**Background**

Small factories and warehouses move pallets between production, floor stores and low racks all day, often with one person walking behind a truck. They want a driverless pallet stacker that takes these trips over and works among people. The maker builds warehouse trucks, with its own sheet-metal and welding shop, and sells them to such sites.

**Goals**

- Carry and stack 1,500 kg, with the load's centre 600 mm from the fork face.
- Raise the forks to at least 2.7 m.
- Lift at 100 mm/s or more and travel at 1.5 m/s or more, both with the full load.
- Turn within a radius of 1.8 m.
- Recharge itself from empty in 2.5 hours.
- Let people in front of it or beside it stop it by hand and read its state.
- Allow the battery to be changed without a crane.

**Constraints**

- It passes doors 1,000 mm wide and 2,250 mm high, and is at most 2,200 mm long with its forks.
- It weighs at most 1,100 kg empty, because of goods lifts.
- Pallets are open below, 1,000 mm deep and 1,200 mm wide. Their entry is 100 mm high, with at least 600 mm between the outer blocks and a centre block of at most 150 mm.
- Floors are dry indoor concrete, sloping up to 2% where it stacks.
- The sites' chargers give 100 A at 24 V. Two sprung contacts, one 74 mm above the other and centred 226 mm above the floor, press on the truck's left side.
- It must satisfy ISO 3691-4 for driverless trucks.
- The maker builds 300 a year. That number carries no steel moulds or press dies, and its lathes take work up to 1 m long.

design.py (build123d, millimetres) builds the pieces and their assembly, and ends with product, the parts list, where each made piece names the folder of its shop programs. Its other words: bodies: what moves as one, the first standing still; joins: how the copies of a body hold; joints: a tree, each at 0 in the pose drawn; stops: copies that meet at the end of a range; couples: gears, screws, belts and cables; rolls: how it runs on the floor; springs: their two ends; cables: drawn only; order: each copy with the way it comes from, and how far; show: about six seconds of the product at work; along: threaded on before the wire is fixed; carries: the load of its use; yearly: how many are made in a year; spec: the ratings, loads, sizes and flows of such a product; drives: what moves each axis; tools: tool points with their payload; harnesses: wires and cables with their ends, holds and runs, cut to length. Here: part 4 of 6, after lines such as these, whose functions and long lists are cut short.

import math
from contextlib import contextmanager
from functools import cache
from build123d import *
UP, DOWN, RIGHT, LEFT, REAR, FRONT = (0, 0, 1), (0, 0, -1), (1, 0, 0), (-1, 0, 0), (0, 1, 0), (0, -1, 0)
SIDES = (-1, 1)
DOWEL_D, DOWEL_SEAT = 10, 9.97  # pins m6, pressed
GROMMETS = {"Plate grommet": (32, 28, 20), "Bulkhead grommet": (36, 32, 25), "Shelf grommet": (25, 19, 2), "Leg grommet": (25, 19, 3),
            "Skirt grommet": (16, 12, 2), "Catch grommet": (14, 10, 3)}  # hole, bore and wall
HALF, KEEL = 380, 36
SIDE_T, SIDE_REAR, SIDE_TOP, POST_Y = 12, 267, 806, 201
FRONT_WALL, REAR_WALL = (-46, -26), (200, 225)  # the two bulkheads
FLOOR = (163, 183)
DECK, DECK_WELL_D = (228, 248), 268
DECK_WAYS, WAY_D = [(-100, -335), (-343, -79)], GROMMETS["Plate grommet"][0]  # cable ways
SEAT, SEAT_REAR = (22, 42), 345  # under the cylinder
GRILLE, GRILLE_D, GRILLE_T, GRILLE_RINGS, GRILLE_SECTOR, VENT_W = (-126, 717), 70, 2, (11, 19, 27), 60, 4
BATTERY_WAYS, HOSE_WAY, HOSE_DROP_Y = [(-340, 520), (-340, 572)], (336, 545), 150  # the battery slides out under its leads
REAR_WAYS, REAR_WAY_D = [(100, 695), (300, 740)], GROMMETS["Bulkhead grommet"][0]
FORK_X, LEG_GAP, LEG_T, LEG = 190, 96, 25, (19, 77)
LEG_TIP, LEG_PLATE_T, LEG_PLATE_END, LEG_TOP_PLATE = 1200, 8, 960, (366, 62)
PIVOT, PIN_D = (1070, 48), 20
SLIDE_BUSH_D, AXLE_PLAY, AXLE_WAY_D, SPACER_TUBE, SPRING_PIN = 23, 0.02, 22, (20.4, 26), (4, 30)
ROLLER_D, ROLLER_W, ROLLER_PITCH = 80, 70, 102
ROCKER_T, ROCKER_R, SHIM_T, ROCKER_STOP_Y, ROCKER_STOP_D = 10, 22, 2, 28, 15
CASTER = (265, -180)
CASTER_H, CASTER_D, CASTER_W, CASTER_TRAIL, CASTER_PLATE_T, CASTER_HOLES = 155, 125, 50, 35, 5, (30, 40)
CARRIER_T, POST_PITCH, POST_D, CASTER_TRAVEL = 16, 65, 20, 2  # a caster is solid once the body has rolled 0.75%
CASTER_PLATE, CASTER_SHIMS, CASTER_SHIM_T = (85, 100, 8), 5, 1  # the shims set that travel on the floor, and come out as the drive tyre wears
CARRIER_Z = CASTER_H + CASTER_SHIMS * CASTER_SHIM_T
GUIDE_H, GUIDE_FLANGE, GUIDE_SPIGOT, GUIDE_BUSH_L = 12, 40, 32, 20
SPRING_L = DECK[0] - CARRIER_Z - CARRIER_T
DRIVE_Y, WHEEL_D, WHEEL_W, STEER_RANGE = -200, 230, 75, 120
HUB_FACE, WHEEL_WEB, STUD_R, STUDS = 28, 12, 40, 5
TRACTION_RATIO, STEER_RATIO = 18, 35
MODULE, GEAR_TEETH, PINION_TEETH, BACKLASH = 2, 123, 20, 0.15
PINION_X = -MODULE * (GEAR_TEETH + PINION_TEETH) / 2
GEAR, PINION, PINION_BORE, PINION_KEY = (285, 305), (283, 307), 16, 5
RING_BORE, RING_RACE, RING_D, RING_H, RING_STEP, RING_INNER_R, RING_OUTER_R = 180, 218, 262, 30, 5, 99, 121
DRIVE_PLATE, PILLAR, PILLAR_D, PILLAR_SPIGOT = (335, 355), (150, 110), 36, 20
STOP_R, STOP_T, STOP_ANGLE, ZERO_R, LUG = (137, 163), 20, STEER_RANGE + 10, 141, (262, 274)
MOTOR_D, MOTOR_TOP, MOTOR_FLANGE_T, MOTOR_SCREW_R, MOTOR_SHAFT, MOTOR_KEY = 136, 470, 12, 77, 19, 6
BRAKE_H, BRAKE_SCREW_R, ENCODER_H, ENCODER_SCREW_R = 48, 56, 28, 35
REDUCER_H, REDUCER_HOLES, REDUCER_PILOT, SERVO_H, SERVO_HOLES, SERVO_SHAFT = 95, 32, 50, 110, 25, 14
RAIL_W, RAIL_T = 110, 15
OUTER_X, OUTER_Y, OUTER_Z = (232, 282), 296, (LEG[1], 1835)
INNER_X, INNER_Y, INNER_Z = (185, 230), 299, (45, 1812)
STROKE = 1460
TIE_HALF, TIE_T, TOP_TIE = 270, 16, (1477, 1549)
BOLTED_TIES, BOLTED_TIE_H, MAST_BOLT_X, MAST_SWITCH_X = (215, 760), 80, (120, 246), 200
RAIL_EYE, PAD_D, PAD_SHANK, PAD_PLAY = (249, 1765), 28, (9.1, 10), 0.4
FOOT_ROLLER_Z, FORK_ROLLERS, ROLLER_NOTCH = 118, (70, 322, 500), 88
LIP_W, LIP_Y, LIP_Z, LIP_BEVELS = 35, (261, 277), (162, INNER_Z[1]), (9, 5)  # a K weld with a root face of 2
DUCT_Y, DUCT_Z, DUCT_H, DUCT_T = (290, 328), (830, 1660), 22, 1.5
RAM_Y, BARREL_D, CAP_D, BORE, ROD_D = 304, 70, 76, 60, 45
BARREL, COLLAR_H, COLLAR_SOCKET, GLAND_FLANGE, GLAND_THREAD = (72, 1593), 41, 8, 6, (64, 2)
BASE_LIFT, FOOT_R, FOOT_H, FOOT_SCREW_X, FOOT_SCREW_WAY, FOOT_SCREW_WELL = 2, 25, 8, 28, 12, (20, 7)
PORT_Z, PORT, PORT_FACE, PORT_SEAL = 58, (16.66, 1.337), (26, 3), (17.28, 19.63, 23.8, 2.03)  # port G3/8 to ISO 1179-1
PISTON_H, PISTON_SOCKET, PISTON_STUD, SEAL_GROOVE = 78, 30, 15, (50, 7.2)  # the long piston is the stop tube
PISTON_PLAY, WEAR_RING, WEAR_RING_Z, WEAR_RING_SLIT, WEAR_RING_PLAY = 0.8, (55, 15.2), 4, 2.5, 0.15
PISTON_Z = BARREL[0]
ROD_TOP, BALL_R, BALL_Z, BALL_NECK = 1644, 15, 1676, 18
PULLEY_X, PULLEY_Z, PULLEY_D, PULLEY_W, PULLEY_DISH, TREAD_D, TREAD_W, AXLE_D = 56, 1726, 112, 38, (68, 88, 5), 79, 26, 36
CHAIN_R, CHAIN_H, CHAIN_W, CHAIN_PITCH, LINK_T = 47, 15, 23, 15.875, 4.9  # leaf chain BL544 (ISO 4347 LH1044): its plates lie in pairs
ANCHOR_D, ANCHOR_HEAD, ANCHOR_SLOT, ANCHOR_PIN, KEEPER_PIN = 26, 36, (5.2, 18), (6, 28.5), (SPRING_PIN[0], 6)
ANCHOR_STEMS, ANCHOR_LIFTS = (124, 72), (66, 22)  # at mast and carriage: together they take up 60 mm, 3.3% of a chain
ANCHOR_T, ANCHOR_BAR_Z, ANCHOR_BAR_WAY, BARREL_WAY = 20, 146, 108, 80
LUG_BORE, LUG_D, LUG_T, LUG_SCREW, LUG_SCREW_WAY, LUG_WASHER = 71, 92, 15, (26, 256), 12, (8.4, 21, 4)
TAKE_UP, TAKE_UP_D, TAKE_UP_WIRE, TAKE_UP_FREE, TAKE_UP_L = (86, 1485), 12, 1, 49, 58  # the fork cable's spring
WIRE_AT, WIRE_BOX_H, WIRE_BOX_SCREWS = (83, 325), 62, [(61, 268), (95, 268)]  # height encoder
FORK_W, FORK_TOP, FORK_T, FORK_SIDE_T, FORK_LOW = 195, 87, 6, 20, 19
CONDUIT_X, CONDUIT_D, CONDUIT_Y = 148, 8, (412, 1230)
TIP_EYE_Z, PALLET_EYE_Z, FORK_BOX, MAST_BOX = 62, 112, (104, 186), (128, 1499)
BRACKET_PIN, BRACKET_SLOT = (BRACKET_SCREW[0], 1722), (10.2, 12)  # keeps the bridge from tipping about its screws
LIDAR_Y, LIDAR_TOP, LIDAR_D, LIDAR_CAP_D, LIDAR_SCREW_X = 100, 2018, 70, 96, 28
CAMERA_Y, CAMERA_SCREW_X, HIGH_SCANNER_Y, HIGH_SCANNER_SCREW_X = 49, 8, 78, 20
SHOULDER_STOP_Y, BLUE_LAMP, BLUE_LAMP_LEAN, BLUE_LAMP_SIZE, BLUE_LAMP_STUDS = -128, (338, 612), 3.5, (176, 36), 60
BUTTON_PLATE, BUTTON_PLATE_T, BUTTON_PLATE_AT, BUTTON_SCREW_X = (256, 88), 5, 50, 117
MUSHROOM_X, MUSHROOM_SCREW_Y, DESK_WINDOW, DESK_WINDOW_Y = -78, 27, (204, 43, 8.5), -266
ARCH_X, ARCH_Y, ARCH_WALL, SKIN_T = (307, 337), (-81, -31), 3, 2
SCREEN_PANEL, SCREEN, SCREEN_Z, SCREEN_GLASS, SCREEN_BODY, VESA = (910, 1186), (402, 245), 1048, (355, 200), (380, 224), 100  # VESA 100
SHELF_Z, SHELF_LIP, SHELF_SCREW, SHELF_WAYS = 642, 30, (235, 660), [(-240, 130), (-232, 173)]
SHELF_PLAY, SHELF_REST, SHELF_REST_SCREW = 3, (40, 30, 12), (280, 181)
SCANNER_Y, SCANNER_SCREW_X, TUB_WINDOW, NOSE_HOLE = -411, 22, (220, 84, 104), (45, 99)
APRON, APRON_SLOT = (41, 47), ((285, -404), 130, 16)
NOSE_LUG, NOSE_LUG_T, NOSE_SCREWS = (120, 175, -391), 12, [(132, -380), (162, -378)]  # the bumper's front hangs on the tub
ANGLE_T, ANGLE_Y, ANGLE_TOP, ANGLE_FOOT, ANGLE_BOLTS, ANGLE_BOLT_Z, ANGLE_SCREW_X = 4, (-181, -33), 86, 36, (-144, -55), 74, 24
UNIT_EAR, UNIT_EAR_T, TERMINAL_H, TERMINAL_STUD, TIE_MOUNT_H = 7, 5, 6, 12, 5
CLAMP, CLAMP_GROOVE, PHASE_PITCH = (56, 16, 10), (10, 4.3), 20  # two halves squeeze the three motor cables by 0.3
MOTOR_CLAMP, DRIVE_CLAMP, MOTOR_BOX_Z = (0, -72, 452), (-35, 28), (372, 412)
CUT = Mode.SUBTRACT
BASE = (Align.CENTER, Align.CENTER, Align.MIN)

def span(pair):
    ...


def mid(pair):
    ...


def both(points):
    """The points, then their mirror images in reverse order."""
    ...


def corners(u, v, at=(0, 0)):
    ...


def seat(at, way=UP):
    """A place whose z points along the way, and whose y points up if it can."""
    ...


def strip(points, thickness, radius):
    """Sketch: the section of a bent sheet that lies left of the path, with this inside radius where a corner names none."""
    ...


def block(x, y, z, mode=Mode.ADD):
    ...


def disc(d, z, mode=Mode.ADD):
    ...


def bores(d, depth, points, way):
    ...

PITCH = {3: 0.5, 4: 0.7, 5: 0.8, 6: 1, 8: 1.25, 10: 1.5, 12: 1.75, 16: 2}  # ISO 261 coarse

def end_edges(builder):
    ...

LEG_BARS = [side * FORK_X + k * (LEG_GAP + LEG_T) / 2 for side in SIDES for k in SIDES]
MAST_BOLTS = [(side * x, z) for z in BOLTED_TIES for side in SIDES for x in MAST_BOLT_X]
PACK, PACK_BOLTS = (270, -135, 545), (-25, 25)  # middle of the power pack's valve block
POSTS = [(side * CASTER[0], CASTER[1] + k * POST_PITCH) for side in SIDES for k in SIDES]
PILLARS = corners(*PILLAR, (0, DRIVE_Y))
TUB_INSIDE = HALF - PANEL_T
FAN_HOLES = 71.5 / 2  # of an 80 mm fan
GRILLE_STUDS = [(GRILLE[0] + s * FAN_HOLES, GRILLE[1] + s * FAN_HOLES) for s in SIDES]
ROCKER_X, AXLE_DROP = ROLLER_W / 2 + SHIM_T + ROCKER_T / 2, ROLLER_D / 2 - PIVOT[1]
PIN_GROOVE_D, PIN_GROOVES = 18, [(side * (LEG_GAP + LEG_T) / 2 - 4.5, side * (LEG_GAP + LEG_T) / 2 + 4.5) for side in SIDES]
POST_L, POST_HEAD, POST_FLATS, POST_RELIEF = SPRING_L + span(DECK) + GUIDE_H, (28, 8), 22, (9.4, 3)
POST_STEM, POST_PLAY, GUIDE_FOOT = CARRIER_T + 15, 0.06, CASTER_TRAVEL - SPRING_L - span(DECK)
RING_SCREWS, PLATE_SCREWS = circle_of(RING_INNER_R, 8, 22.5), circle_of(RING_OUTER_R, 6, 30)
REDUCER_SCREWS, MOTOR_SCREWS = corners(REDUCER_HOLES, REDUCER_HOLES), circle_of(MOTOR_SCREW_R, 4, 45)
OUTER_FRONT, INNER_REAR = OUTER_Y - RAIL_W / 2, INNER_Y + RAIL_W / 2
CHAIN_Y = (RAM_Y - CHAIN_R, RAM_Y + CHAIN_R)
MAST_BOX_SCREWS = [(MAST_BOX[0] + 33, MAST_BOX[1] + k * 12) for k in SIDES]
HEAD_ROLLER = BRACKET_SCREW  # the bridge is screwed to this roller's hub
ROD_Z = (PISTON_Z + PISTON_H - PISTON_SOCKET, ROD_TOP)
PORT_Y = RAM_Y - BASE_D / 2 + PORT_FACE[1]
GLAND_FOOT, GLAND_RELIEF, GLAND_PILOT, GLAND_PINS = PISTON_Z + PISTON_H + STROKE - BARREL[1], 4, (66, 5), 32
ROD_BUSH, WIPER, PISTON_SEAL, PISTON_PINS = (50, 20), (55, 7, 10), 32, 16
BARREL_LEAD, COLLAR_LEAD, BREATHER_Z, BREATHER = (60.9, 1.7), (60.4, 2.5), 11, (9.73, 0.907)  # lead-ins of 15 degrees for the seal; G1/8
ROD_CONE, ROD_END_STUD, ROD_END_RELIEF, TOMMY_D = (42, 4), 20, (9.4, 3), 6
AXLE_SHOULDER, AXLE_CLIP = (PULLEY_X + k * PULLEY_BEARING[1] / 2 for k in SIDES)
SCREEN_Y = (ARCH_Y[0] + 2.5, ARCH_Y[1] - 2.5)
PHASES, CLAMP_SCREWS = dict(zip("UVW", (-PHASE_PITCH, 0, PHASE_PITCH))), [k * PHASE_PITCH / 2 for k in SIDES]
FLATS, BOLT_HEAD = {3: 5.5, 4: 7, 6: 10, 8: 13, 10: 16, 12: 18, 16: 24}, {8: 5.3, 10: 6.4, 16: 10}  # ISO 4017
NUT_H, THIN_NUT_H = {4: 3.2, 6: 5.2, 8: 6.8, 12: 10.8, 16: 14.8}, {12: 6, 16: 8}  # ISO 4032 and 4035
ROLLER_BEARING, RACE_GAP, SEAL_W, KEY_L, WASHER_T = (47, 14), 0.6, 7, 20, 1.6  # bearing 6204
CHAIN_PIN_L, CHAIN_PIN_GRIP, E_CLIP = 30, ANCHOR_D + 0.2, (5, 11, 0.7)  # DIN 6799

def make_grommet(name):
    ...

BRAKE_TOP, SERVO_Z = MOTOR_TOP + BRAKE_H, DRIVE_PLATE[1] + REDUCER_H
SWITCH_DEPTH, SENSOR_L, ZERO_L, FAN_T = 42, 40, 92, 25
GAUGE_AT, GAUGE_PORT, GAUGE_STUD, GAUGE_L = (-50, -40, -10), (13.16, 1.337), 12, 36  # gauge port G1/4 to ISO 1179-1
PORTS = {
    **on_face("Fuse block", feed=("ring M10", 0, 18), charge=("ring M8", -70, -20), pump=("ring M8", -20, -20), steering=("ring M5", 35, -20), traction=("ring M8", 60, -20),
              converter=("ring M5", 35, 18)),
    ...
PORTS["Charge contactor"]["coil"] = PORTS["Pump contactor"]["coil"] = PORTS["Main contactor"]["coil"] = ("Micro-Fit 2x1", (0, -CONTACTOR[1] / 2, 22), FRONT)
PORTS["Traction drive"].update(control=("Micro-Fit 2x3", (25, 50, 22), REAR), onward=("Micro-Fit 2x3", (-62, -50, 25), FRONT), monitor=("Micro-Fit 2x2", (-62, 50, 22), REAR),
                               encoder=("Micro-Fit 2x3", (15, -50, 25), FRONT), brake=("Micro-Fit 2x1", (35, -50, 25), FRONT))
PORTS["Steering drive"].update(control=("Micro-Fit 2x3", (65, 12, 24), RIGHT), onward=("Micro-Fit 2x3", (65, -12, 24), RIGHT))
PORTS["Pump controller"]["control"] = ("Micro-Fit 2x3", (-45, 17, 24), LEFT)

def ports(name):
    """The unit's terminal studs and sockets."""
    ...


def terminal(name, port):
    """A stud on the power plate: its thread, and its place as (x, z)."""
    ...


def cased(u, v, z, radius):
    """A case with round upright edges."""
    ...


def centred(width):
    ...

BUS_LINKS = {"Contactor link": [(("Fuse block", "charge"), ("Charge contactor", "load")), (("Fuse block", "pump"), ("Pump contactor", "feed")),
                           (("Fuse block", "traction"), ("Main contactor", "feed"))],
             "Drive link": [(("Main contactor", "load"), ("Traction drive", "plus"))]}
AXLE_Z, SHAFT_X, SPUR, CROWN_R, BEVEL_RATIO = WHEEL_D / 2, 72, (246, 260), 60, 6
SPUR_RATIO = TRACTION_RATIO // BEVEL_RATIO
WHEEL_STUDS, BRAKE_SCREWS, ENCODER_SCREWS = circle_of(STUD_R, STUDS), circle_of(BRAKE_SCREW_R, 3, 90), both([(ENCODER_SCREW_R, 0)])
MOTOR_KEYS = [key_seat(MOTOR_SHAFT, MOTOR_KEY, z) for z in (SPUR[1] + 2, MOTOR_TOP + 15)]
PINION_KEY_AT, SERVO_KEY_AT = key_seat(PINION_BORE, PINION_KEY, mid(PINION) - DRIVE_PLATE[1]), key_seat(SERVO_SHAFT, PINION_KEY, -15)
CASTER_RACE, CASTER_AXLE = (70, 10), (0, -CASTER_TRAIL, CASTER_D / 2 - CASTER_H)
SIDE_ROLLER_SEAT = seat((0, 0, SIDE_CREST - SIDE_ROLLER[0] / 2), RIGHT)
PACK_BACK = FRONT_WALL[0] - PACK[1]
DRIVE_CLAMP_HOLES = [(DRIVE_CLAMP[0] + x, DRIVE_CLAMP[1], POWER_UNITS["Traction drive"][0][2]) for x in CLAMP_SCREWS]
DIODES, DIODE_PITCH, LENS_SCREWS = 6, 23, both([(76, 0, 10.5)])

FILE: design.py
@cache
def make_mushroom_stop():
    with BuildPart() as switch:
        cased(centred(40), centred(66), (-BUTTON_PLATE_T - 40, -BUTTON_PLATE_T), 6)
        disc(22, (-BUTTON_PLATE_T, 8))
        bores(4, 10, [(0, k * MUSHROOM_SCREW_Y, -BUTTON_PLATE_T) for k in SIDES], DOWN)
        ports("Mushroom stop")
    return switch.part


@cache
def make_shoulder_stop():
    with BuildPart() as switch:
        disc(26, (0, 6))
        disc(16, (-15, 0))
        disc(14, (-24, 0))
        ports("Shoulder stop")
    return switch.part


@cache
def make_cam_lock():
    with BuildPart() as barrel:
        disc(23, (0, 2.5))
        disc(19, (-12, 0))
        chamfer(end_edges(barrel), 0.8)
        disc(13.1, (-12, 2.5), CUT)
    return barrel.part


@cache
def make_lock_plug():
    with BuildPart() as plug:
        disc(13, (-12.2, 2.5))
        block(centred(2), centred(7.5), (-8, 2.5), CUT)
    return plug.part


@cache
def make_lock_cam():
    """Cranked forward, to bear behind the lid's lip and under its shoulder."""
    with BuildPart() as cam:
        with BuildSketch(Plane.YZ):
            strip([(42, -SKIN_T), (27, -SKIN_T), (18, -12.2), (-8, -12.2)], SKIN_T, 1)
        extrude(amount=8, both=True)
    return cam.part


def grille_frame():
    cased(centred(80), centred(80), (0, FAN_T), 4)
    for d, depth in ((4.3, FAN_T), (6, 1)):
        bores(d, depth, [(*p, 0) for p in corners(FAN_HOLES, FAN_HOLES)], UP)
    ports("Fan")


@cache
def make_fan():
    with BuildPart() as frame:
        grille_frame()
        disc(76.4, (0, FAN_T), CUT)
        disc(35, (0, 3))
        with PolarLocations(0, 2, angular_range=180):
            Box(78, 4, 3, align=BASE)
    return frame.part


@cache
def make_fan_rotor():
    with BuildPart() as rotor:
        disc(35, (3, FAN_T - 1))
        with PolarLocations(26, 7), Locations((0, 0, 14)):
            Box(21, 1.2, 20, rotation=(40, 0, 0))
    return rotor.part


@cache
def make_sounder():
    with BuildPart() as sounder:
        grille_frame()
        Cone(33, 12, 10, align=BASE, mode=CUT)
    return sounder.part


@cache
def make_aerial():
    with BuildPart() as aerial:
        disc(46, (0, 10))
        fillet(aerial.edges().group_by(Axis.Z)[-1], 6)
        disc(12, (-12, 0))
    return aerial.part


# ---------------------------------------------------------------- list of pieces

S235, S355, DC01, C45, CRMO = "mild steel S235", "structural steel S355", "steel DC01", "steel C45", "alloy steel 42CrMo4"
IRON, ALUMINIUM, BRASS, COPPER, ACETAL = "cast iron", "aluminium 5052-H32", "brass C360", "copper", "acetal (POM)"
DARK, PALE, BRIGHT, PLATED, BLACKENED = "#24242a paint", "#c9c9cb paint", "bright steel", "zinc steel", "blackened steel"
RED, ORANGE, SOOT = "#d81e28 plastic", "#d9641e plastic", "black plastic"
PIECES = {}


def made(material, finish, names):
    PIECES.update({name: {"folder": name.lower().replace(" ", "_"), "material": material, "finish": finish} for name in names.split(", ")})


def bought(title, material, finish, parts, **more):
    """parts: the grams of each piece of the unit."""
    PIECES.update({name: {"bought": title, "material": material, "finish": finish, "grams": grams, **more} for name, grams in parts.items()})


def xyz(point):
    return [round(v, 4) + 0.0 for v in Vector(point)]


def threads(name, d, length, points, way, pitch=None, male=False):
    PIECES[name].setdefault("threads", []).extend(
        {"male": male, "d": d, "pitch": pitch or PITCH[d], "from": xyz(p), "to": xyz(Vector(p) + Vector(way) * length)} for p in points)


made(S355, DARK, "Leg bar, Haunched bar, Leg sole, Leg lid, Cylinder seat, Rear bulkhead, Battery floor, Front bulkhead, Side plate, Deck")
made(S355, DARK, "Drive pillar, Caster guide, Steering stop, Bumper lug, Shelf rest")
made(C45, DARK, "Left outer rail, Right outer rail, Left inner rail, Right inner rail, Rail lip")
made(S355, DARK, "Cross tie, Bolted tie, Anchor plate, Foot tie, Head tie")
made(S355, DARK, "Barrel, Cylinder base, Barrel lug, Chain guard, Rocker, Caster carrier, Drive plate")
made(S355, BRIGHT, "Barrel collar, Roller spacer")
made(S355, DARK, "Carriage plate, Carriage cheek, Anchor bar, Heel brace, Fork top, Fork nose")
made("structural steel S690", DARK, "Left fork side, Right fork side")
made(S235, DARK, "Left side panel, Right side panel, Tub front, Fork conduit, Left bridge bracket, Right bridge bracket, Bridge beam")
made(S235, DARK, "Bumper apron, Bumper rim, Left bumper angle, Right bumper angle")
made(DC01, DARK, "Grille, Cable duct, Skirt wall, Skirt brow, Skirt ledge, Battery door, Door rib, Battery lid")
made(S235, PALE, "Top rail, Hood stay, Arch leg, Pod floor")
made(DC01, PALE, "Arch cap, Arch header, Screen panel, Screen back")
made(DC01, PLATED, "Control shelf, Hood catch, Caster shim, Bridge shim")
made(C45, BRIGHT, "Roller axle, Pivot pin, Caster post, Pulley axle")
made(C45, PLATED, "Crosshead")
made(C45, BLACKENED, "Chain pulley")
made(C45, "chrome", "Piston rod")
made(CRMO, BRIGHT, "Ring gear, Steering pinion, Rod end")
made(CRMO, PLATED, "Chain anchor, Mast anchor")
made(IRON, BRIGHT, "Gland, Piston")
made(ALUMINIUM, "aluminium", "Power plate, Lidar stand")
made(ALUMINIUM, "#18181a paint", "Button plate")
made(BRASS, "brass", "Charging plate, Contact bush")
made(COPPER, "nickel", "Contactor link, Drive link")
made(ACETAL, SOOT, "Cable sheave, Wear pad, Battery slide, Cable clamp")
made(ACETAL, "#5cb81e plastic", "Charging block")
made("ABS", "#e4e4e6 plastic", "Hood, Hood block, Pod shell")
made("ABS", "#26262b plastic", "Console")
made("acrylic", "#0c0c0e plastic", "Pod window")
made("spring steel", BLACKENED, "Caster spring")
made("FR4", "#2a7a40 plastic", "Signal board")
threads("Caster post", 12, POST_STEM - POST_RELIEF[1], [(0, 0, -POST_RELIEF[1])], DOWN, male=True)
threads("Rod end", 12, ROD_END_STUD - ROD_END_RELIEF[1], [(0, 0, -ROD_END_RELIEF[1])], DOWN, male=True)
threads("Piston rod", 12, 26, [(0, 0, span(ROD_Z))], DOWN)
threads("Gland", GLAND_THREAD[0], COLLAR_H - GLAND_PILOT[1] - GLAND_FOOT, [(0, 0, GLAND_FOOT)], UP, GLAND_THREAD[1], male=True)
threads("Barrel collar", GLAND_THREAD[0], COLLAR_H - GLAND_PILOT[1] - GLAND_FOOT, [(0, 0, GLAND_FOOT)], UP, GLAND_THREAD[1])

PIECES.update({name: {"bought": "BEARING 6204"} for name in ("Roller bearing inner", "Roller bearing outer")})
PIECES.update({"Encoder magnet": {"bought": "MAGNET 6x3"}, "E clip": {"bought": "DIN6799 5"}, "Board standoff": {"bought": "STANDOFF M3x12"}})
MAST_ROLLER = ("combined mast roller 79.6 x 34, graded in steps of 0.2 to its channel, sealed and greased, with weld-on hub 35 "
               "and a side roller that is set 1 mm either way, static 90 kN radial, 23 axial")
bought(MAST_ROLLER, S355, BRIGHT, {"Roller hub": 580})
bought(MAST_ROLLER, "bearing steel", BRIGHT, {"Guide roller": 720, "Side roller": 70})
for piece, size, weight in (("Rocker bush", "20 x 23 x 10", 7.5), ("Guide bush", "20 x 23 x 20", 15), ("Rod bush", "45 x 50 x 20", 56)):
    bought(f"wrapped composite bush {size}", "steel", "bronze", {piece: weight})
bought("heavy spring pin 4 x 30, slit, ISO 8752", "spring steel", BLACKENED, {"Spring pin": 1.8})
bought("steel spacer washer 8.4 x 20 x 6", "steel", PLATED, {"Foot spacer": 12})
bought("heavy washer DIN 7349 M8, 8.4 x 21 x 4", "steel", PLATED, {"Lug washer": 9})
bought("ball stud 12, M6 x 10", "steel", PLATED, {"Ball stud": 16})
bought("domed rubber buffer 20 x 36, stud M6 x 10", "rubber NR", "black rubber", {"Hood buffer": 17})
bought(f"extension spring 1 x {TAKE_UP_D} x {TAKE_UP_FREE} with two loops, 0.27 N/mm, 60 mm of travel", "stainless steel 304", BRIGHT, {"Take-up spring": 6.5})
bought("grooved spring post M5 x 20", "steel", PLATED, {"Spring post": 7})
bought("wedge grip with eye for cable of 4 to 5 mm", "pa66", SOOT, {"Cable grip": 1.5})
bought("double-row angular contact ball bearing 3206-2RS, 30 x 62 x 24, static 21 kN", "bearing steel", BRIGHT, {"Pulley bearing inner": 120, "Pulley bearing outer": 170})
bought("four-point slewing bearing 180 x 262 x 35, greased, lip seals, static 150 kN", "bearing steel", BRIGHT, {"Slewing inner": 2500, "Slewing outer": 3700})
bought("shim ring 20 x 28 x 2, steel, DIN 988", "steel", BRIGHT, {"Shim": 4.7})
bought("large or penny washer ISO7093 M6, 18 x 1.6, zinc steel", "steel", PLATED, {"Large washer": 2.8})
bought("shaft circlip DIN 471 30 x 1.5, groove 28.6 x 1.6", "spring steel", BLACKENED, {"Circlip": 3.2}, flexible=True)
bought("parallel key DIN6885 A 6 x 6 x 20, steel C45", C45, BRIGHT, {"Motor key": 5.3})
bought("parallel key DIN6885 A 5 x 5 x 20, steel C45", C45, BRIGHT, {"Pinion key": 3.7})
bought("weld stud M4 x 30, ISO 13918 PT", S235, BRIGHT, {"Weld stud": 3})
bought("weld pin 6 x 20, ISO 13918 UT", S235, BRIGHT, {"Weld pin": 4.4})
bought("hexagon weld nut M8, DIN 929", S235, DARK, {"Weld nut": 6})
bought("hardened pull dowel 10 m6 x 32, ISO 8735, tapped M6", "bearing steel", BRIGHT, {"Pull dowel": 18})
for piece, reach, weight in (("Sheave screw", 10, 20), ("Foot screw", 16, 24)):
    bought(f"shoulder screw 10 x {reach}, M8, ISO 7379, 12.9", "alloy steel 12.9", BLACKENED, {piece: weight})
    threads(piece, 8, 10.2, [(0, 0, -2.8)], DOWN, male=True)
bought("hardened anchor pin 5.95 x 30 for leaf chain BL544, headed and grooved", CRMO, BRIGHT, {"Chain pin": 7.4})
bought("pair of inner plates at the end of a leaf chain BL544 of 113 pitches, ISO 4347 LH1044", "steel", BRIGHT, {"Chain link": 13})
bought("crimped wire end with stud M5", "brass", "nickel", {"Wire end": 4})
for piece, (across, inside, thick) in GROMMETS.items():
    bought(f"rubber grommet for a {across} mm hole, {across} x {inside}, {thick} mm panel", "rubber NBR", "black rubber", {piece: round(make_grommet(piece).volume / 850, 1)})
bought("self-adhesive cable tie mount 19 x 19, acrylic foam tape", "ABS", SOOT, {"Tie mount": 1})
bought("hydraulic piston seal 50 x 60 x 7, polyurethane u-cup, 400 bar", "polyurethane rubber, 93 shore a", "blue rubber", {"Piston seal": 6})
bought("split wear band 55 x 60 x 15 for a groove to ISO 10766, glass-filled acetal, 40 MPa", ACETAL, "brown plastic", {"Guide ring": 10})
bought("press-in rod wiper 45 x 55 x 7 / 10, polyurethane in a steel case", "polyurethane rubber, 93 shore a", "blue rubber", {"Rod wiper": 14})
bought("breather filter G1/8, sintered bronze, 40 um", "brass", "brass", {"Breather": 8})
for piece, stuff, colour, weight in (("Port seal", "steel", PLATED, 2.25), ("Port seal lip", "rubber NBR", "black rubber", 0.17)):
    bought("bonded seal G 3/8, 17.28 x 23.8 x 2.03, nitrile, 400 bar", stuff, colour, {piece: weight})
bought("load roller 80 x 70, polyurethane tread on a steel core, 900 kg", "steel", ORANGE, {"Load roller": 1000})
bought("heavy swivel castor, top plate 100 x 85, 125 x 50 polyurethane, 550 kg rolling, 1100 kg static", "steel", PLATED, {"Caster plate": 420, "Caster fork": 760, "Caster wheel": 1700})

bought("drive wheel 230 x 75, polyurethane tread on iron, 5 holes, 1200 kg", IRON, SOOT, {"Drive wheel": 7500})
bought("upright helical-bevel drive gearbox 18:1, in oil, 300 N m", IRON, "dark grey paint", {"Gearbox": 17000, "Gearbox hub": 3600, "Gearbox shaft": 1280, "Gearbox input": 140})
bought("permanent-magnet traction motor 24 V 2.5 kW, 8 N m, 3000 rpm", "steel", "black paint", {"Traction motor": 11000, "Traction rotor": 4800})
bought("spring-applied brake 16 N m, 24 V 30 W", "steel", PLATED, {"Brake": 3100, "Brake disc": 300})
bought("magnetic sine-cosine safety encoder 5 V, SIL 2", "aluminium", SOOT, {"Traction encoder": 110})
bought("planetary reducer 35:1, 50 N m", "steel", BRIGHT, {"Reducer": 1400, "Reducer output": 750, "Reducer input": 45})
bought("servo motor 24 V 400 W, 1.27 N m, 3000 rpm, absolute safety encoder, SIL 2", "aluminium", "black paint", {"Steering motor": 1000, "Steering rotor": 420})
bought("hydraulic power pack 24 V 3 kW, 150 bar, 6 l tank, with check, relief and proportional lowering valves", "aluminium", "grey paint", {"Power pack": 22000})
bought("pressure transmitter G1/4 with captive seal, 0 to 250 bar, 24 V, 0 to 10 V, with lead", "stainless steel 304", BRIGHT, {"Pressure sensor": 60})
bought("hose burst valve G3/8, 25 l/min", "steel", PLATED, {"Burst valve": 62})
bought("lithium iron phosphate battery 24 V 210 Ah in a steel case, with SB350 socket, 350 A fuse, protection board, thermistors and CAN", "steel", "grey paint", {"Battery": 80000})
bought("covered fuse block 400 A with bolt-on fuses of 80 V: 200, 160, 125, 25 and 15 A", "pa66", SOOT, {"Fuse block": 750})
bought("two-pole battery plug SB350, 350 A, red for 24 V, with crimped leads of 120 mm2", "pc", RED, {"Battery plug": 380})
bought("insulated bus bar 400 A, 5 studs", "pa66", SOOT, {"Return bar": 420})
bought("sealed DC contactor 250 A, coil 24 V 4 W with suppressor", "pa66", SOOT, {"Pump contactor": 440})
bought("sealed DC contactor 200 A, coil 24 V 4 W with suppressor", "pa66", SOOT, {"Main contactor": 420})
bought("sealed DC contactor 150 A, coil 24 V 4 W with suppressor", "pa66", SOOT, {"Charge contactor": 400})
bought("servo drive 24 V 120 A, 240 A peak, CANopen, safe torque off, brake output, encoder loop-through", "aluminium", "aluminium", {"Traction drive": 1300})
bought("servo drive 24 V 20 A, 60 A peak, CANopen, safe torque off, encoder loop-through", "aluminium", "aluminium", {"Steering drive": 380})
bought("DC pump motor controller 24 V 160 A, 250 A peak, CANopen with terminator, valve output", "aluminium", "aluminium", {"Pump controller": 850})
bought("isolated DC-DC converter 24 V to 24 V 200 W, current-limited, with enable input", "aluminium", "aluminium", {"Converter": 600})
bought("programmable safety controller 24 V 5 W, two channels, two encoder inputs, CANopen", "pc", "yellow plastic", {"Safety controller": 550})
bought("fanless navigation computer 24 V 40 W, CAN, Ethernet with power, USB", "aluminium", "dark grey paint", {"Computer": 1300})
bought("industrial wireless client 5 W, powered over Ethernet", "aluminium", "dark grey paint", {"Radio": 280})
bought("low-profile aerial 2.4 and 5 GHz, M12 stud", "ABS", SOOT, {"Aerial": 45})
bought("navigation lidar 360 degrees, 8 W, powered over Ethernet, with sun cap", "aluminium", RED, {"Lidar": 750, "Lidar cap": 70})
bought("depth camera 5 V 3 W, USB", "aluminium", SOOT, {"Camera": 75})
bought("laser obstacle scanner 24 V 3 W, 270 degrees, switched fields", "pc", SOOT, {"High scanner": 110, "High scanner window": 15})
bought("safety laser scanner 24 V 4 W, 270 degrees, switched fields to 3 m", "pc", SOOT, {"Low scanner": 220, "Low scanner window": 60})
bought("safety switch edge 30 x 22, rubber, with 8.2 kOhm end resistor", "rubber EPDM", "black rubber", {"Switch edge": 750})
bought("draw-wire encoder 3 m, 24 V, CANopen with terminator", "aluminium", "aluminium", {"Height encoder": 520})
bought("photoelectric sensor M12 x 1, 24 V, PNP", "brass", "nickel", {"Photocell": 22})
bought("inductive proximity sensor M12 x 1 x 40, range 4, 24 V, PNP", "brass", "nickel", {"Mast switch": 22})
bought("inductive proximity sensor M12 x 1 x 92, range 4, 24 V, PNP", "brass", "nickel", {"Zero switch": 45})
bought("sensor junction box, 3 sockets M8, with terminals and cable gland", "pa66", SOOT, {"Fork box": 160})
bought("junction box with terminals and two cable glands", "pa66", SOOT, {"Mast box": 110})
bought("panel touch monitor 15.6 inch, USB-C, 12 W, VESA 100", "aluminium", "#3a3a3c paint", {"Touchscreen": 3000, "Screen glass": 260})
bought("amber LED warning lamp 24 V 3 W", "pc", "#e0700f plastic", {"Amber lamp": 80})
bought("blue LED marker lamp 24 V 3 W, two studs M4", "pc", "#14285a plastic", {"Blue lamp": 40, "Blue lens": 30})
bought("push button 22 mm, momentary, 1 NO, 24 V", "pa66", SOOT, {"Push button": 20, "Green cap": 2, "Yellow cap": 2, "White cap": 2})
bought("selector switch 22 mm, 2 positions, 1 NO, 24 V", "pa66", SOOT, {"Selector": 20, "Selector knob": 4})
bought("key switch 22 mm, 2 positions, 1 NO, 24 V", "zinc", "chrome", {"Key switch": 45, "Switch key": 9})
bought("panel nut M22 x 1", "brass", "nickel", {"Switch nut": 5})
bought("emergency stop switch with 50 mm mushroom, latching, 2 NC, 24 V", "pa66", SOOT, {"Mushroom stop": 130, "Mushroom": 25})
bought("emergency stop button 16 mm, 30 mm head, latching, 2 NC, 24 V", "pa66", RED, {"Shoulder stop": 14, "Shoulder stop head": 9})
bought("cam lock 19 x 12, cranked cam 40, keyed alike", "zinc", "black paint", {"Cam lock": 15, "Lock plug": 12, "Lock cam": 13, "Lock nut": 3})
bought("axial fan 80 x 80 x 25, 24 V 2.4 W", "pbt", SOOT, {"Fan": 44, "Fan rotor": 30})
bought("warning sounder 24 V 3 W", "ABS", SOOT, {"Sounder": 120})
for piece, colour in {"Caster wheel": ORANGE, "Lidar cap": SOOT, "High scanner window": "#a8500f plastic", "Low scanner window": RED, "Screen glass": "#2b2b2d plastic",
                      "Blue lens": "#1ea0ff plastic", "Green cap": "#4cc832 plastic", "Yellow cap": "#e6dc32 plastic", "White cap": "white plastic", "Mushroom": RED}.items():
    PIECES[piece]["finish"] = colour

ORIGIN = [(0, 0, 0)]
threads("Gearbox", 8, 16, [(*p, GEAR[0]) for p in RING_SCREWS + MOTOR_SCREWS], DOWN)
threads("Gearbox hub", 12, HUB_FACE - 4, [(*p, 0) for p in WHEEL_STUDS], UP, male=True)
threads("Slewing outer", 10, RING_H, [(*p, 0) for p in PLATE_SCREWS], UP)
threads("Traction motor", 6, 15, [(*p, MOTOR_TOP) for p in BRAKE_SCREWS], DOWN)
threads("Traction motor", 4, 13, [(x, *MOTOR_CLAMP[1:]) for x in CLAMP_SCREWS], REAR)
threads("Traction drive", 4, 13, DRIVE_CLAMP_HOLES, DOWN)
for piece, post in (stud for pairs in BUS_LINKS.values() for pair in pairs for stud in pair):
    threads(piece, terminal(piece, post)[0], TERMINAL_STUD, [PORTS[piece][post][1]], UP, male=True)
threads("Brake", 4, 10, [(*p, BRAKE_H) for p in ENCODER_SCREWS], DOWN)
threads("Reducer", 4, 12, [(*p, REDUCER_H) for p in corners(SERVO_HOLES, SERVO_HOLES)], DOWN)
threads("Reducer output", 6, 13.5, [(0, 0, PINION[0] - DRIVE_PLATE[1] + 0.5)], UP)
threads("Power pack", 10, 20, [(x, PACK_BACK, 0) for x in PACK_BOLTS], FRONT)
threads("Power pack", GAUGE_PORT[0], GAUGE_STUD + 2, [GAUGE_AT], RIGHT, GAUGE_PORT[1])
threads("Pressure sensor", GAUGE_PORT[0], GAUGE_STUD, ORIGIN, DOWN, GAUGE_PORT[1], male=True)
threads("Burst valve", PORT[0], 12, ORIGIN, DOWN, PORT[1], male=True)
threads("Breather", BREATHER[0], 5, ORIGIN, DOWN, BREATHER[1], male=True)
threads("Roller hub", 12, RAIL_T + 3, [(0, 0, -RAIL_T)], UP)
threads("Spring post", 5, 8, ORIGIN, DOWN, male=True)
threads("Ball stud", 6, 10, ORIGIN, DOWN, male=True)
threads("Hood buffer", 6, 10, ORIGIN, DOWN, male=True)
threads("Weld nut", 8, 6.5, ORIGIN, UP)
threads("Wire end", 5, 8, ORIGIN, DOWN, male=True)
threads("Weld stud", 4, 28, [(0, 0, 2)], UP, male=True)
threads("Zero switch", 12, SENSOR_L - 5, [(0, 0, ZERO_L - SENSOR_L)], UP, 1, male=True)
threads("Lidar", 5, 10, both([(LIDAR_SCREW_X, 0, 0)]), UP)
threads("Camera", 3, 7, both([(CAMERA_SCREW_X, 0, 0)]), UP)
threads("High scanner", 3, 8, both([(HIGH_SCANNER_SCREW_X, 0, 0)]), DOWN)
threads("Low scanner", 4, 10, both([(SCANNER_SCREW_X, 0, 0)]), UP)
threads("Touchscreen", 4, 10, [(*p, -span(SCREEN_Y)) for p in corners(VESA / 2, VESA / 2)], UP)
threads("Blue lamp", 4, 12, both([(BLUE_LAMP_STUDS, 0, 0)]), DOWN, male=True)
threads("Blue lamp", 3, 5, [(x, y, 0) for x, y, _ in LENS_SCREWS], UP)
threads("Mushroom stop", 4, 10, [(0, k * MUSHROOM_SCREW_Y, -BUTTON_PLATE_T) for k in SIDES], DOWN)
threads("Switch nut", 22, 4, ORIGIN, UP, 1)
threads("Lock nut", 19, 3, ORIGIN, UP, 1)
for piece, across, reach in (("Photocell", 12, SENSOR_L - 5), ("Mast switch", 12, SENSOR_L - 5), ("Aerial", 12, -12), ("Cam lock", 19, -12),
                             ("Push button", 22, -16), ("Selector", 22, -16), ("Key switch", 22, -16), ("Shoulder stop", 16, -15)):
    threads(piece, across, reach, ORIGIN, UP, 1, male=True)


# ---------------------------------------------------------------- how it goes together

PLACES, BODIES, JOINS, JOINTS, STOPS, COUPLES, SPRINGS, WHEELS, ORDER, HOLDS = {}, {"chassis": []}, [], [], [], [], [], [], [], {}
BENCHES = [(ORDER, "chassis")]
HAND = {-1: "Left", 1: "Right"}
STANDARDS = {"Cap screw": "ISO4762", "Button screw": "ISO7380", "Sunk screw": "ISO10642", "Bolt": "ISO4017", "Set screw": "ISO4026",
             "Nut": "ISO4032", "Thin nut": "ISO4035", "Dowel": "ISO2338", "Clinch nut": "CLINCH"}
# Every thread in the running gear, drive, mast and cylinder that has no lock nut is set with medium threadlocker, which no join names


def way_in(way, travel, then):
    """A straight way, or one that goes on outward with further moves."""
    return {"path": [xyz(Vector(way) * travel), *map(xyz, then)]} if then else {"from": xyz(way), "travel": travel}


def put(name, places=None, way=None, travel=60, body=None, with_last=False, then=(), **joins):
    """One step: copies come to their places along their own z, or from the way given, and are joined to the copies named."""
    (steps, usual_body), copies, (kind, _, size) = BENCHES[-1], [], name.rpartition(" ")
    if kind in STANDARDS:
        PIECES[name] = {"bought": f"{STANDARDS[kind]} {size}"}
    for at in places if isinstance(places, list) else [places or Location()]:
        PLACES.setdefault(name, []).append(at)
        copy, comes = f"{name}-{len(PLACES[name])}", way_in(way or Plane(at).z_dir, travel, then)
        if not with_last and not (copies and comes.items() <= steps[-1].items()):
            steps.append({"put": [], **comes})
        steps[-1]["put"].append(copy)
        BODIES.setdefault(body or usual_body, []).append(copy)
        JOINS.extend([copy, other, how] for how, others in joins.items() for other in others)
        copies.append(copy)
    return copies


def fasten(name, points, way=UP, on=Location(), **more):
    """Screws or nuts that bear at the points, given in the frame of the piece that they hold."""
    length = name.rpartition("x")[2]
    return put(name, [on * seat(p, way) for p in points], **{"travel": max(int(length) + 4 if length.isdigit() else 0, 20), **more})


def standoffs(d, length, stud, points, axis=UP, way=None):
    name = f"Standoff M{d}x{length}"
    title = f"male-female hexagon standoff M{d} x {length} + {stud}" if stud else f"hexagon standoff M{d} x {length}, female-female"
    bought(f"{title}, {FLATS[d]} across flats, brass", "brass", "brass", {name: round(0.007 * FLATS[d] ** 2 * length, 1)})
    threads(name, d, 2 * d, [(0, 0, length)], DOWN)
    threads(name, d, stud - 1.5 * PITCH[d] if stud else 2 * d, [(0, 0, -stud)], UP, male=bool(stud))
    return put(name, [seat(p, axis) for p in points], way, 14)


@contextmanager
def group(name, way, travel, body=None, then=()):
    """What is built aside, and then comes in as one."""
    steps, outer_body = BENCHES[-1]
    BENCHES.append(([], body or outer_body))
    yield
    steps += [{"group": name, "steps": BENCHES.pop()[0]}, {"put": [f"@{name}"], **way_in(way, travel, then)}]


def joint(name, on, at, axis, kind="hinge", **more):
    """A joint that moves the body of the same name."""
    JOINTS.append({"name": name, "type": kind, "on": on, "moves": name, "at": xyz(at), "axis": xyz(axis), **more})
    return name


def stop(name, at, one, other):
    STOPS.append({"joint": name, "at": at, "between": [one[0], other[0]]})


def tie_mount(name, host, at, way, along, bundle, then=()):
    place = Plane(at, x_dir=Vector(way).cross(Vector(along)), z_dir=way).location * Rot(0, 0, 90)
    mount = put("Tie mount", place, travel=30, then=then, glue=host)
    HOLDS[name] = {"tie": mount[0], "at": xyz(Vector(at) + Vector(way) * (TIE_MOUNT_H + bundle / 2 + 0.3)), "along": xyz(along)}


def cable_clamp(name, place):
    """Two halves that grip the upright motor cables."""
    put("Cable clamp", place, travel=20)
    cap = put("Cable clamp", place * Pos(0, 0, 2 * CLAMP[2]) * Rot(0, 180, 0), Plane(place).z_dir, 20)
    fasten("Cap screw M4x30", [(x, 0, 2 * CLAMP[2]) for x in CLAMP_SCREWS], on=place)
    HOLDS.update({f"{name} {phase}": {"by": cap[0], "at": xyz((place * Pos(x, 0, CLAMP[2])).position), "along": list(UP)} for phase, x in PHASES.items()})


def sensor(name, face, looks, nut_at, room=4):
    """A barrel sensor screwed in from behind, and its lock nut."""
    place = seat(face, -Vector(looks))
    put(name, place, travel=nut_at + room)
    put("Thin nut M12x1", place * Pos(0, 0, nut_at), travel=30)


def pulley(place, axle):
    """A pulley with its bearing pressed in goes onto its journal, behind a circlip."""
    body = joint(f"chain pulley {len(PLACES.get('Chain pulley', [])) + 1}", "ram", place.position, RIGHT)
    with group(body, Plane(place).z_dir, 45):
        copy = put("Chain pulley", place * Pos(0, 0, PULLEY_X), body=body)
        put("Pulley bearing outer", place * Pos(0, 0, AXLE_SHOULDER), body=body, press=copy)
        put("Pulley bearing inner", place * Pos(0, 0, AXLE_SHOULDER), with_last=True, press=axle)
    put("Circlip", place * Pos(0, 0, AXLE_CLIP), travel=12, snap=axle)


def build_chassis():
    """MAG-welded on a jig, then painted."""
    bars = [put(name, Pos(x, 0), with_last=x != LEG_BARS[0])[0] for name, x in zip(("Leg bar", "Haunched bar", "Haunched bar", "Leg bar"), LEG_BARS)]
    for side, pair in zip(SIDES, (bars[:2], bars[2:])):
        put("Leg sole", Pos(side * FORK_X, LEG_PLATE_END, LEG[0]), travel=160, weld=pair)
        put("Leg lid", Pos(side * FORK_X, LEG_PLATE_END, LEG_TOP_PLATE[1]), weld=pair)
    rear = put("Rear bulkhead", Pos(0, REAR_WALL[0]), travel=160, weld=bars)
    put("Cylinder seat", Pos(0, 0, SEAT[0]), travel=160, weld=bars[1:3] + rear)
    floor = put("Battery floor", Pos(0, 0, FLOOR[0]), weld=bars + rear)
    front = put("Front bulkhead", Pos(0, FRONT_WALL[0]), FRONT, weld=bars + floor)
    for side in SIDES:
        put("Side plate", Pos(side * (HALF - SIDE_T / 2), 0), (side, 0, 0), weld=rear + floor + front)
    put("Shelf rest", [Pos(x, REAR_WALL[0], SHELF_Z - SKIN_T) for x, _ in both([SHELF_REST_SCREW])], FRONT, weld=rear)
    deck = put("Deck", Pos(0, 0, DECK[0]), FRONT, weld=front)
    put("Drive pillar", [Pos(*p, DECK[1]) for p in PILLARS], weld=deck)
    put("Caster guide", [Pos(*p, DECK[1]) for p in POSTS], travel=90, weld=deck)
    put("Steering stop", [Pos(0, DRIVE_Y, DECK[1]) * Rot(0, 0, side * STOP_ANGLE) * Pos(0, -STOP_R[0]) for side in SIDES], weld=deck)
    tub = put("Tub front", way=FRONT, weld=deck)
    put("Bumper lug", [Pos(0, 0, APRON[1] + NOSE_LUG_T / 2) * Rot(0, turn, 0) for turn in (0, 180)], FRONT, weld=tub)
    for side in SIDES:
        skin = put(f"{HAND[side]} side panel", way=(side, 0, 0), travel=120, weld=deck + front + tub)
        put("Grille", seat((side * HALF, *GRILLE), (side, 0, 0)), weld=skin)  # tacked from inside
        put("Weld stud", [seat((side * TUB_INSIDE, *p), (-side, 0, 0)) for p in GRILLE_STUDS], weld=skin)
        put("Weld nut", [seat((side * TUB_INSIDE, y, ANGLE_BOLT_Z), (-side, 0, 0)) for y in ANGLE_BOLTS], weld=skin)
    put("Plate grommet", [Pos(*p, DECK[1]) for p in DECK_WAYS], travel=26, snap=deck)
    put("Plate grommet", [seat((x, FRONT_WALL[1], z), REAR) for x, z in (*BATTERY_WAYS, HOSE_WAY)], snap=front)
    put("Plate grommet", Pos(HOSE_WAY[0], HOSE_DROP_Y, FLOOR[1]), snap=floor)
    put("Bulkhead grommet", [seat((x, REAR_WALL[0], z), FRONT) for x, z in REAR_WAYS], snap=rear)
    tie_mount("wall low", rear, (REAR_WAYS[0][0], REAR_WALL[1], 370), REAR, UP, 5)
    tie_mount("wall high", rear, (REAR_WAYS[0][0], REAR_WALL[1], 590), REAR, UP, 5)
    for name, x, z, along in (("bay right", MAST_SWITCH_X - 20, 300, (-1, 0, 1)), ("bay middle", 0, 400, (-2, 0, 1)), ("bay left", -MAST_SWITCH_X, 300, UP), ("bay top", SHELF_WAYS[1][0], 560, UP)):
        tie_mount(name, rear, (x, REAR_WALL[0], z), FRONT, Vector(along).normalized(), 5.5 if name == "bay top" else 3.5)
    return bars


def build_bogie(side, bars):
    hub, name = Pos(side * FORK_X, *PIVOT), f"{HAND[side].lower()} bogie"
    swing = round(math.degrees((ROCKER_STOP_D - DOWEL_D) / 2 / ROCKER_STOP_Y), 2)

    def rocker(k):
        with group(f"rocker {len(PLACES.get('Rocker', [])) + 1}", (k, 0, 0), 60):
            plate = put("Rocker", hub * Pos(k * ROCKER_X, 0))
            put("Rocker bush", hub * seat((k * ROCKER_X - ROCKER_T / 2, 0, 0), RIGHT), press=plate)
        return plate

    with group(name, UP, 80, joint(name, "chassis", hub.position, RIGHT, range=[-swing, swing], holds_by="load")):  # it rocks over bumps and joints in the floor
        rockers = [rocker(-1)]
        for k in SIDES:
            place = seat((side * FORK_X, PIVOT[0] + k * ROLLER_PITCH / 2, ROLLER_D / 2), RIGHT)
            put("Roller axle", place)
            put("Shim", place * Pos(0, 0, -ROLLER_W / 2 - SHIM_T), travel=100)
            wheel = joint(f"load roller {len(PLACES['Roller axle'])}", name, place.position, RIGHT)
            with group(wheel, RIGHT, 100):
                roller = put("Load roller", place, body=wheel)
                for way, z in ((LEFT, -ROLLER_W / 2), (RIGHT, ROLLER_W / 2 - ROLLER_BEARING[1])):
                    put("Roller bearing outer", place * Pos(0, 0, z), way, body=wheel, press=roller)
                    put("Roller bearing inner", place * Pos(0, 0, z), with_last=True)
                    if way == LEFT:
                        put("Roller spacer", place)
            put("Shim", place * Pos(0, 0, ROLLER_W / 2))
            WHEELS.append([wheel, *roller])
        rockers.append(rocker(1))
        for k, plate in zip(SIDES, rockers):
            put("Spring pin", [hub * Pos(k * ROCKER_X, s * ROLLER_PITCH / 2, AXLE_DROP - SPRING_PIN[1] / 2) * Rot(0, 0, 90) for s in SIDES], press=plate)
    put("Pivot pin", seat(hub.position, (side, 0, 0)), travel=160)
    fasten("Set screw M8x12", both([((LEG_GAP + LEG_T) / 2, 0, PIN_GROOVE_D / 2 + 12)]), on=hub, travel=30)
    for k, plate, bar in zip(SIDES, rockers, bars):
        pin = put("Pull dowel", hub * seat((k * (LEG_GAP / 2 + LEG_T - 32), ROCKER_STOP_Y, 0), (k, 0, 0)), press=[bar])
        stop(name, k * swing, plate, pin)


def build_caster(side):
    top, hand = Pos(side * CASTER[0], CASTER[1], CASTER_H), HAND[side].lower()
    slide = joint(f"{hand} caster", "chassis", top.position, UP, "slide", range=[0, CASTER_TRAVEL])
    swivel = joint(f"{hand} caster swivel", slide, top.position, UP)
    axle = top * seat(CASTER_AXLE, RIGHT)
    wheel = joint(f"{hand} caster wheel", swivel, axle.position, RIGHT)
    under = Pos(side * CASTER[0], CASTER[1], CARRIER_Z)
    seats = [under * Pos(0, k * POST_PITCH, CARRIER_T) for k in SIDES]
    guides = [f"Caster guide-{2 + side + k}" for k in (0, 1)]
    for guide, at in zip(guides, seats):
        deck = at * Pos(0, 0, SPRING_L + span(DECK))
        put("Guide bush", deck * Pos(0, 0, GUIDE_H - GUIDE_BUSH_L - 0.5), press=[guide])
        put("Guide bush", deck * Pos(0, 0, GUIDE_FOOT + 0.5), DOWN, press=[guide])
    with group(slide, DOWN, 220, slide):
        carrier = put("Caster carrier", under)
        for k in range(1, CASTER_SHIMS + 1):
            put("Caster shim", under * Pos(0, 0, -k * CASTER_SHIM_T), DOWN, 20 + k)
        put("Caster plate", top, DOWN)
        put("Caster fork", top, body=swivel, with_last=True)
        WHEELS.append([wheel, *put("Caster wheel", axle, body=wheel, with_last=True)])
        for x, y in corners(*CASTER_HOLES):
            fasten("Bolt M8x20", [(x, y, -CASTER_PLATE_T)], DOWN, top, travel=20.2, then=[(2 * x, 0, 0)])
        for copy, at in zip(put("Caster spring", seats), seats):
            SPRINGS.append({"copy": copy, "from": [slide, xyz(at.position)], "to": ["chassis", xyz((at * Pos(0, 0, SPRING_L)).position)]})
    stop(slide, 0, put("Caster post", seats, travel=130, body=slide), guides)
    stop(slide, CASTER_TRAVEL, carrier, guides)
    fasten("Nut M12", [(0, k * POST_PITCH, 0) for k in SIDES], DOWN, under, travel=16, body=slide, then=[(-side * 60, 0, 0), (0, 0, -140)])

def build_drive():
    axis, plate_top = Pos(0, DRIVE_Y), DRIVE_PLATE[1]
    axle, reducer = axis * seat((0, 0, AXLE_Z), RIGHT), axis * Pos(PINION_X, 0, plate_top)
    steering = joint("steering", "chassis", (0, DRIVE_Y, GEAR[1] + RING_H / 2), UP, range=[-STEER_RANGE, STEER_RANGE])
    traction = joint("traction", steering, axle.position, RIGHT)
    shaft = joint("gearbox shaft", steering, (SHAFT_X, DRIVE_Y, SPUR[0]), UP)
    rotor = joint("traction rotor", steering, (0, DRIVE_Y, MOTOR_TOP), UP)
    pinion = joint("steering pinion", "chassis", reducer.position, UP)
    servo = joint("steering rotor", "chassis", (PINION_X, DRIVE_Y, SERVO_Z), UP)
    with group("drive", UP, 520, steering):
        put("Gearbox", axis)
        put("Gearbox hub", axle, body=traction, with_last=True)
        put("Gearbox shaft", axis * Pos(SHAFT_X, 0), body=shaft, with_last=True)
        put("Gearbox input", axis, body=rotor, with_last=True)
        WHEELS.append([traction, *put("Drive wheel", axle, LEFT, 160, traction)])
        fasten("Nut M12", [(*p, HUB_FACE - WHEEL_WEB) for p in WHEEL_STUDS], DOWN, axle, body=traction)
        put("Ring gear", axis * Pos(0, 0, GEAR[0]))
        put("Slewing inner", axis * Pos(0, 0, GEAR[1]))
        put("Slewing outer", axis * Pos(0, 0, GEAR[1] + RING_STEP), body="chassis", with_last=True)
        fasten("Cap screw M8x55", [(*p, GEAR[1] + RING_H - 9) for p in RING_SCREWS], on=axis)
        with group("drive plate", UP, 120, "chassis"):
            put("Drive plate", axis * Pos(0, 0, DRIVE_PLATE[0]))
            put("Reducer", reducer, travel=90)
            put("Reducer output", reducer, body=pinion, with_last=True)
            put("Reducer input", reducer, body=servo, with_last=True)
            fasten("Cap screw M6x20", [(*p, 8) for p in REDUCER_SCREWS], on=reducer)
            with group("steering motor", UP, 40):
                put("Steering motor", reducer * Pos(0, 0, REDUCER_H))
                put("Steering rotor", reducer * Pos(0, 0, REDUCER_H), body=servo, with_last=True)
                put("Pinion key", reducer * Pos(0, 0, REDUCER_H) * SERVO_KEY_AT, body=servo)
            fasten("Cap screw M4x16", [(*p, REDUCER_H + 7) for p in corners(SERVO_HOLES, SERVO_HOLES)], on=reducer)
            sensor("Zero switch", (0, DRIVE_Y - ZERO_R, LUG[1] + 2), DOWN, plate_top - LUG[1] - 2)
        fasten("Cap screw M10x35", [(*p, plate_top) for p in PLATE_SCREWS], on=axis, body="chassis")
        put("Pinion key", reducer * PINION_KEY_AT, travel=5, body=pinion)
        put("Steering pinion", axis * Pos(PINION_X, 0, PINION[0]), DOWN, body=pinion)
        put("Large washer", axis * seat((PINION_X, 0, PINION[0]), DOWN), body=pinion)
        fasten("Button screw M6x12", [(PINION_X, 0, PINION[0] - WASHER_T)], DOWN, axis, body=pinion)
        with group("traction motor", UP, 130):
            put("Traction motor", axis)
            spindle = put("Traction rotor", axis, body=rotor, with_last=True)
            put("Motor key", [axis * at for at in MOTOR_KEYS], travel=10, body=rotor)
            put("Brake", axis * Pos(0, 0, MOTOR_TOP), travel=70)
            put("Brake disc", axis * Pos(0, 0, MOTOR_TOP), body=rotor, with_last=True)
            fasten("Cap screw M6x60", [(*p, BRAKE_TOP) for p in BRAKE_SCREWS], on=axis)
            put("Encoder magnet", axis * Pos(0, 0, BRAKE_TOP + 8), body=rotor, glue=spindle)
            put("Traction encoder", axis * Pos(0, 0, BRAKE_TOP))
            fasten("Cap screw M4x12", [(*p, BRAKE_TOP + 4) for p in ENCODER_SCREWS], on=axis)
        fasten("Cap screw M8x25", [(*p, GEAR[0] + MOTOR_FLANGE_T) for p in MOTOR_SCREWS], on=axis)
        cable_clamp("motor clamp", axis * seat(MOTOR_CLAMP, FRONT))
    fasten("Cap screw M12x40", [(*p, plate_top) for p in PILLARS])
    COUPLES.extend([{"follows": shaft, "drive": traction, "ratio": -BEVEL_RATIO, "between": ["Gearbox shaft-1", "Gearbox hub-1"], "unit": True},
                    {"follows": rotor, "drive": shaft, "ratio": -SPUR_RATIO, "between": ["Gearbox input-1", "Gearbox shaft-1"], "unit": True},
                    {"follows": pinion, "drive": steering, "ratio": -GEAR_TEETH / PINION_TEETH, "between": ["Steering pinion-1", "Ring gear-1"]},
                    {"follows": servo, "drive": pinion, "ratio": STEER_RATIO, "between": ["Reducer input-1", "Reducer output-1"], "unit": True}])


ANCHOR_TOP = TOP_TIE[0] + ANCHOR_T
ANCHOR_SEATS = list(zip(("Mast anchor", "Chain anchor"), ANCHOR_STEMS, CHAIN_Y, (ANCHOR_TOP, ANCHOR_BAR_Z + ANCHOR_T), ANCHOR_LIFTS))
GRIP_AT = (TAKE_UP[0], CHAIN_Y[0], TAKE_UP[1] - 2 + TAKE_UP_L - 0.1)


def build_anchors(name, stem, y, z, lift):
    """The nuts even out the chains and take up their wear. With 2 mm of slack, the piston ends the lift before the cheeks meet the head tie."""
    anchors = []
    for side in SIDES:
        with group(f"{HAND[side]} {name}".lower(), UP, stem + 8):
            place = Pos(side * PULLEY_X, y, z + lift)
            anchors += put(name, place)
            put("Thin nut M16", Pos(side * PULLEY_X, y, z), DOWN, stem)
            links = put("Chain link", [place * Pos(k * LINK_T, 0, ANCHOR_PIN[1]) for k in SIDES], travel=20)
            head = place * seat((-side * ANCHOR_D / 2, 0, ANCHOR_PIN[1]), (-side, 0, 0))
            put("E clip", head * Pos(0, 0, -CHAIN_PIN_GRIP - E_CLIP[2]), (0, side, 0), 12, snap=put("Chain pin", head, linked=links))
    fasten("Nut M16", both([(PULLEY_X, y, z - ANCHOR_T)]), DOWN, travel=42)
    if z == ANCHOR_TOP:
        fasten("Thin nut M16", both([(PULLEY_X, y, z - ANCHOR_T - NUT_H[16])]), DOWN, travel=30)
    for side, anchor in zip(SIDES, anchors):
        put("Spring pin", seat((side * PULLEY_X + SPRING_PIN[1] / 2, y, z + lift - stem + KEEPER_PIN[1]), LEFT), travel=25, press=[anchor])  # the nuts can't run off


def build_rollers(hosts, x, y, heights, body, way=1):
    """The hubs are welded in with their rings off, and dressed flush. way is -1 for rollers that face inward."""
    for side, host in zip(SIDES, hosts):
        for z in heights:
            place = seat((side * x, y, z), (side * way, 0, 0))
            put("Roller hub", place, weld=[host])
            number, thrust = len(PLACES["Roller hub"]), place * SIDE_ROLLER_SEAT
            put("Guide roller", place, body=joint(f"guide roller {number}", body, place.position, RIGHT), with_last=True)
            put("Side roller", thrust, body=joint(f"side roller {number}", body, thrust.position, REAR), with_last=True)


def build_mast():
    """The inner mast runs on rollers at its own foot and at the outer mast's head; it goes in from below before the mast is stood up."""
    ram = joint("ram", "chassis", (0, RAM_Y, BARREL[1]), UP, "slide", range=[0, STROKE])
    put("Height encoder", Pos(*WIRE_AT, SEAT[1]))
    fasten("Cap screw M6x16", [(*p, SEAT[1] + 4) for p in WIRE_BOX_SCREWS])
    with group("mast", UP, 60, then=[(0, 200, 0)]):
        rails = [put(f"{HAND[side]} outer rail", Pos(side * OUTER_X[1], OUTER_Y, OUTER_Z[0]))[0] for side in SIDES]
        put("Bolted tie", [Pos(0, OUTER_FRONT, z) for z in BOLTED_TIES], FRONT, weld=rails)
        cross = put("Cross tie", Pos(0, OUTER_FRONT, TOP_TIE[0]), FRONT, weld=rails)
        put("Anchor plate", Pos(0, 0, TOP_TIE[0]), REAR, weld=cross)
        put("Cable duct", Pos(OUTER_X[1], 0, DUCT_Z[0]), RIGHT, weld=rails[1:])  # stitch-welded
        build_rollers(rails, OUTER_X[1] - RAIL_T, HEAD_ROLLER[0], HEAD_ROLLER[1:], "chassis", -1)
        for side, rail in zip(SIDES, rails):
            put("Dowel 10x24", seat((side * (OUTER_X[1] - 12), *BRACKET_PIN), (side, 0, 0)), press=[rail])
            put("Wear pad", seat((side * RAIL_EYE[0], OUTER_FRONT + RAIL_T, RAIL_EYE[1]), REAR), REAR, 12, then=[(-side * 60, 0, 0)], press=[rail])
        with group("inner mast", DOWN, span(INNER_Z), ram):
            inner = [put(f"{HAND[side]} inner rail", Pos(side * INNER_X[1], INNER_Y, INNER_Z[0]))[0] for side in SIDES]
            put("Foot tie", Pos(0, INNER_REAR), REAR, weld=inner)
            for side, rail in zip(SIDES, inner):
                put("Rail lip", Pos(side * (INNER_X[1] + LIP_W / 2), mid(LIP_Y), LIP_Z[0]), (side, 0, 0), weld=[rail])
            build_rollers(inner, INNER_X[1], OUTER_Y, [FOOT_ROLLER_Z], ram)
        put("Mast box", seat((MAST_BOX[0], OUTER_FRONT, MAST_BOX[1]), REAR))
        fasten("Cap screw M5x12", [(x, OUTER_FRONT + 4, z) for x, z in MAST_BOX_SCREWS], REAR)
        post = put("Spring post", seat((TAKE_UP[0], OUTER_FRONT, TAKE_UP[1]), REAR))
        spring = put("Take-up spring", Pos(TAKE_UP[0], CHAIN_Y[0], TAKE_UP[1] - 2), DOWN, 2.5, then=[(0, 30, 0)], linked=post)
        put("Cable grip", Pos(GRIP_AT), RIGHT, 12, linked=spring)
        build_anchors(*ANCHOR_SEATS[0])
    fasten("Bolt M16x40", [(x, REAR_WALL[0], z) for x, z in MAST_BOLTS], FRONT)
    for side in SIDES:  # the inner rails leave them with the forks 430 high: from there on the safety controller allows creep speed only
        sensor("Mast switch", (side * MAST_SWITCH_X, OUTER_FRONT + 0.5, BOLTED_TIES[0]), REAR, TIE_T + 0.5, 60)


def build_cylinder():
    axis, top = Pos(0, RAM_Y), BARREL[1] + COLLAR_H + GLAND_FLANGE
    with group("cylinder", UP, 80, then=[(0, 200, 0)]):
        base = put("Cylinder base", axis * Pos(0, 0, SEAT[1]))
        barrel = put("Barrel", axis * Pos(0, 0, BARREL[0]), weld=base)
        put("Barrel lug", Pos(0, 0, ANCHOR_TOP), travel=120)  # captive under the collar
        put("Barrel collar", axis * Pos(0, 0, BARREL[1]), weld=barrel)
        with group("rod", UP, span(BARREL) + 60, "ram"):
            piston = put("Piston", axis * Pos(0, 0, PISTON_Z))
            put("Piston seal", axis * seat((0, 0, PISTON_Z + PISTON_SEAL + SEAL_GROOVE[1]), DOWN))
            put("Guide ring", axis * Pos(0, 0, PISTON_Z + WEAR_RING_Z), DOWN, snap=piston)
            fasten("Set screw M12x35", [(0, 0, ROD_Z[0] - PISTON_STUD + 35)], on=axis, travel=60)  # a stud
            put("Piston rod", axis * Pos(0, 0, ROD_Z[0]))
            put("Rod end", axis * Pos(0, 0, ROD_TOP))
        with group("gland", UP, 100):
            gland = put("Gland", axis * Pos(0, 0, BARREL[1]))
            put("Rod bush", axis * Pos(0, 0, BARREL[1] + GLAND_FOOT + 0.5), DOWN, press=gland)
            put("Rod wiper", axis * Pos(0, 0, top - WIPER[1]), press=gland)
        put("Port seal", seat((0, PORT_Y, PORT_Z), FRONT))
        put("Port seal lip", seat((0, PORT_Y, PORT_Z), FRONT), with_last=True)
        put("Burst valve", seat((0, PORT_Y - PORT_SEAL[3], PORT_Z), FRONT))
    fasten("Foot screw", both([(FOOT_SCREW_X, RAM_Y, SEAT[1] + BASE_LIFT)]), DOWN, travel=30)  # loose in the seat: they only keep the barrel from turning or lifting
    fasten("Lug washer", both([(*LUG_SCREW, ANCHOR_TOP + LUG_T)]))
    fasten("Cap screw M8x35", both([(*LUG_SCREW, ANCHOR_TOP + LUG_T + LUG_WASHER[2])]))  # tightened once the crosshead is on the rod
    put("Breather", seat((CAP_D / 2, RAM_Y, BARREL[1] + BREATHER_Z), RIGHT), travel=20)
    stop("ram", 0, piston, base)
    stop("ram", STROKE, piston, gland)


CONDUIT_Z = FORK_TOP - FORK_T - CONDUIT_D / 2
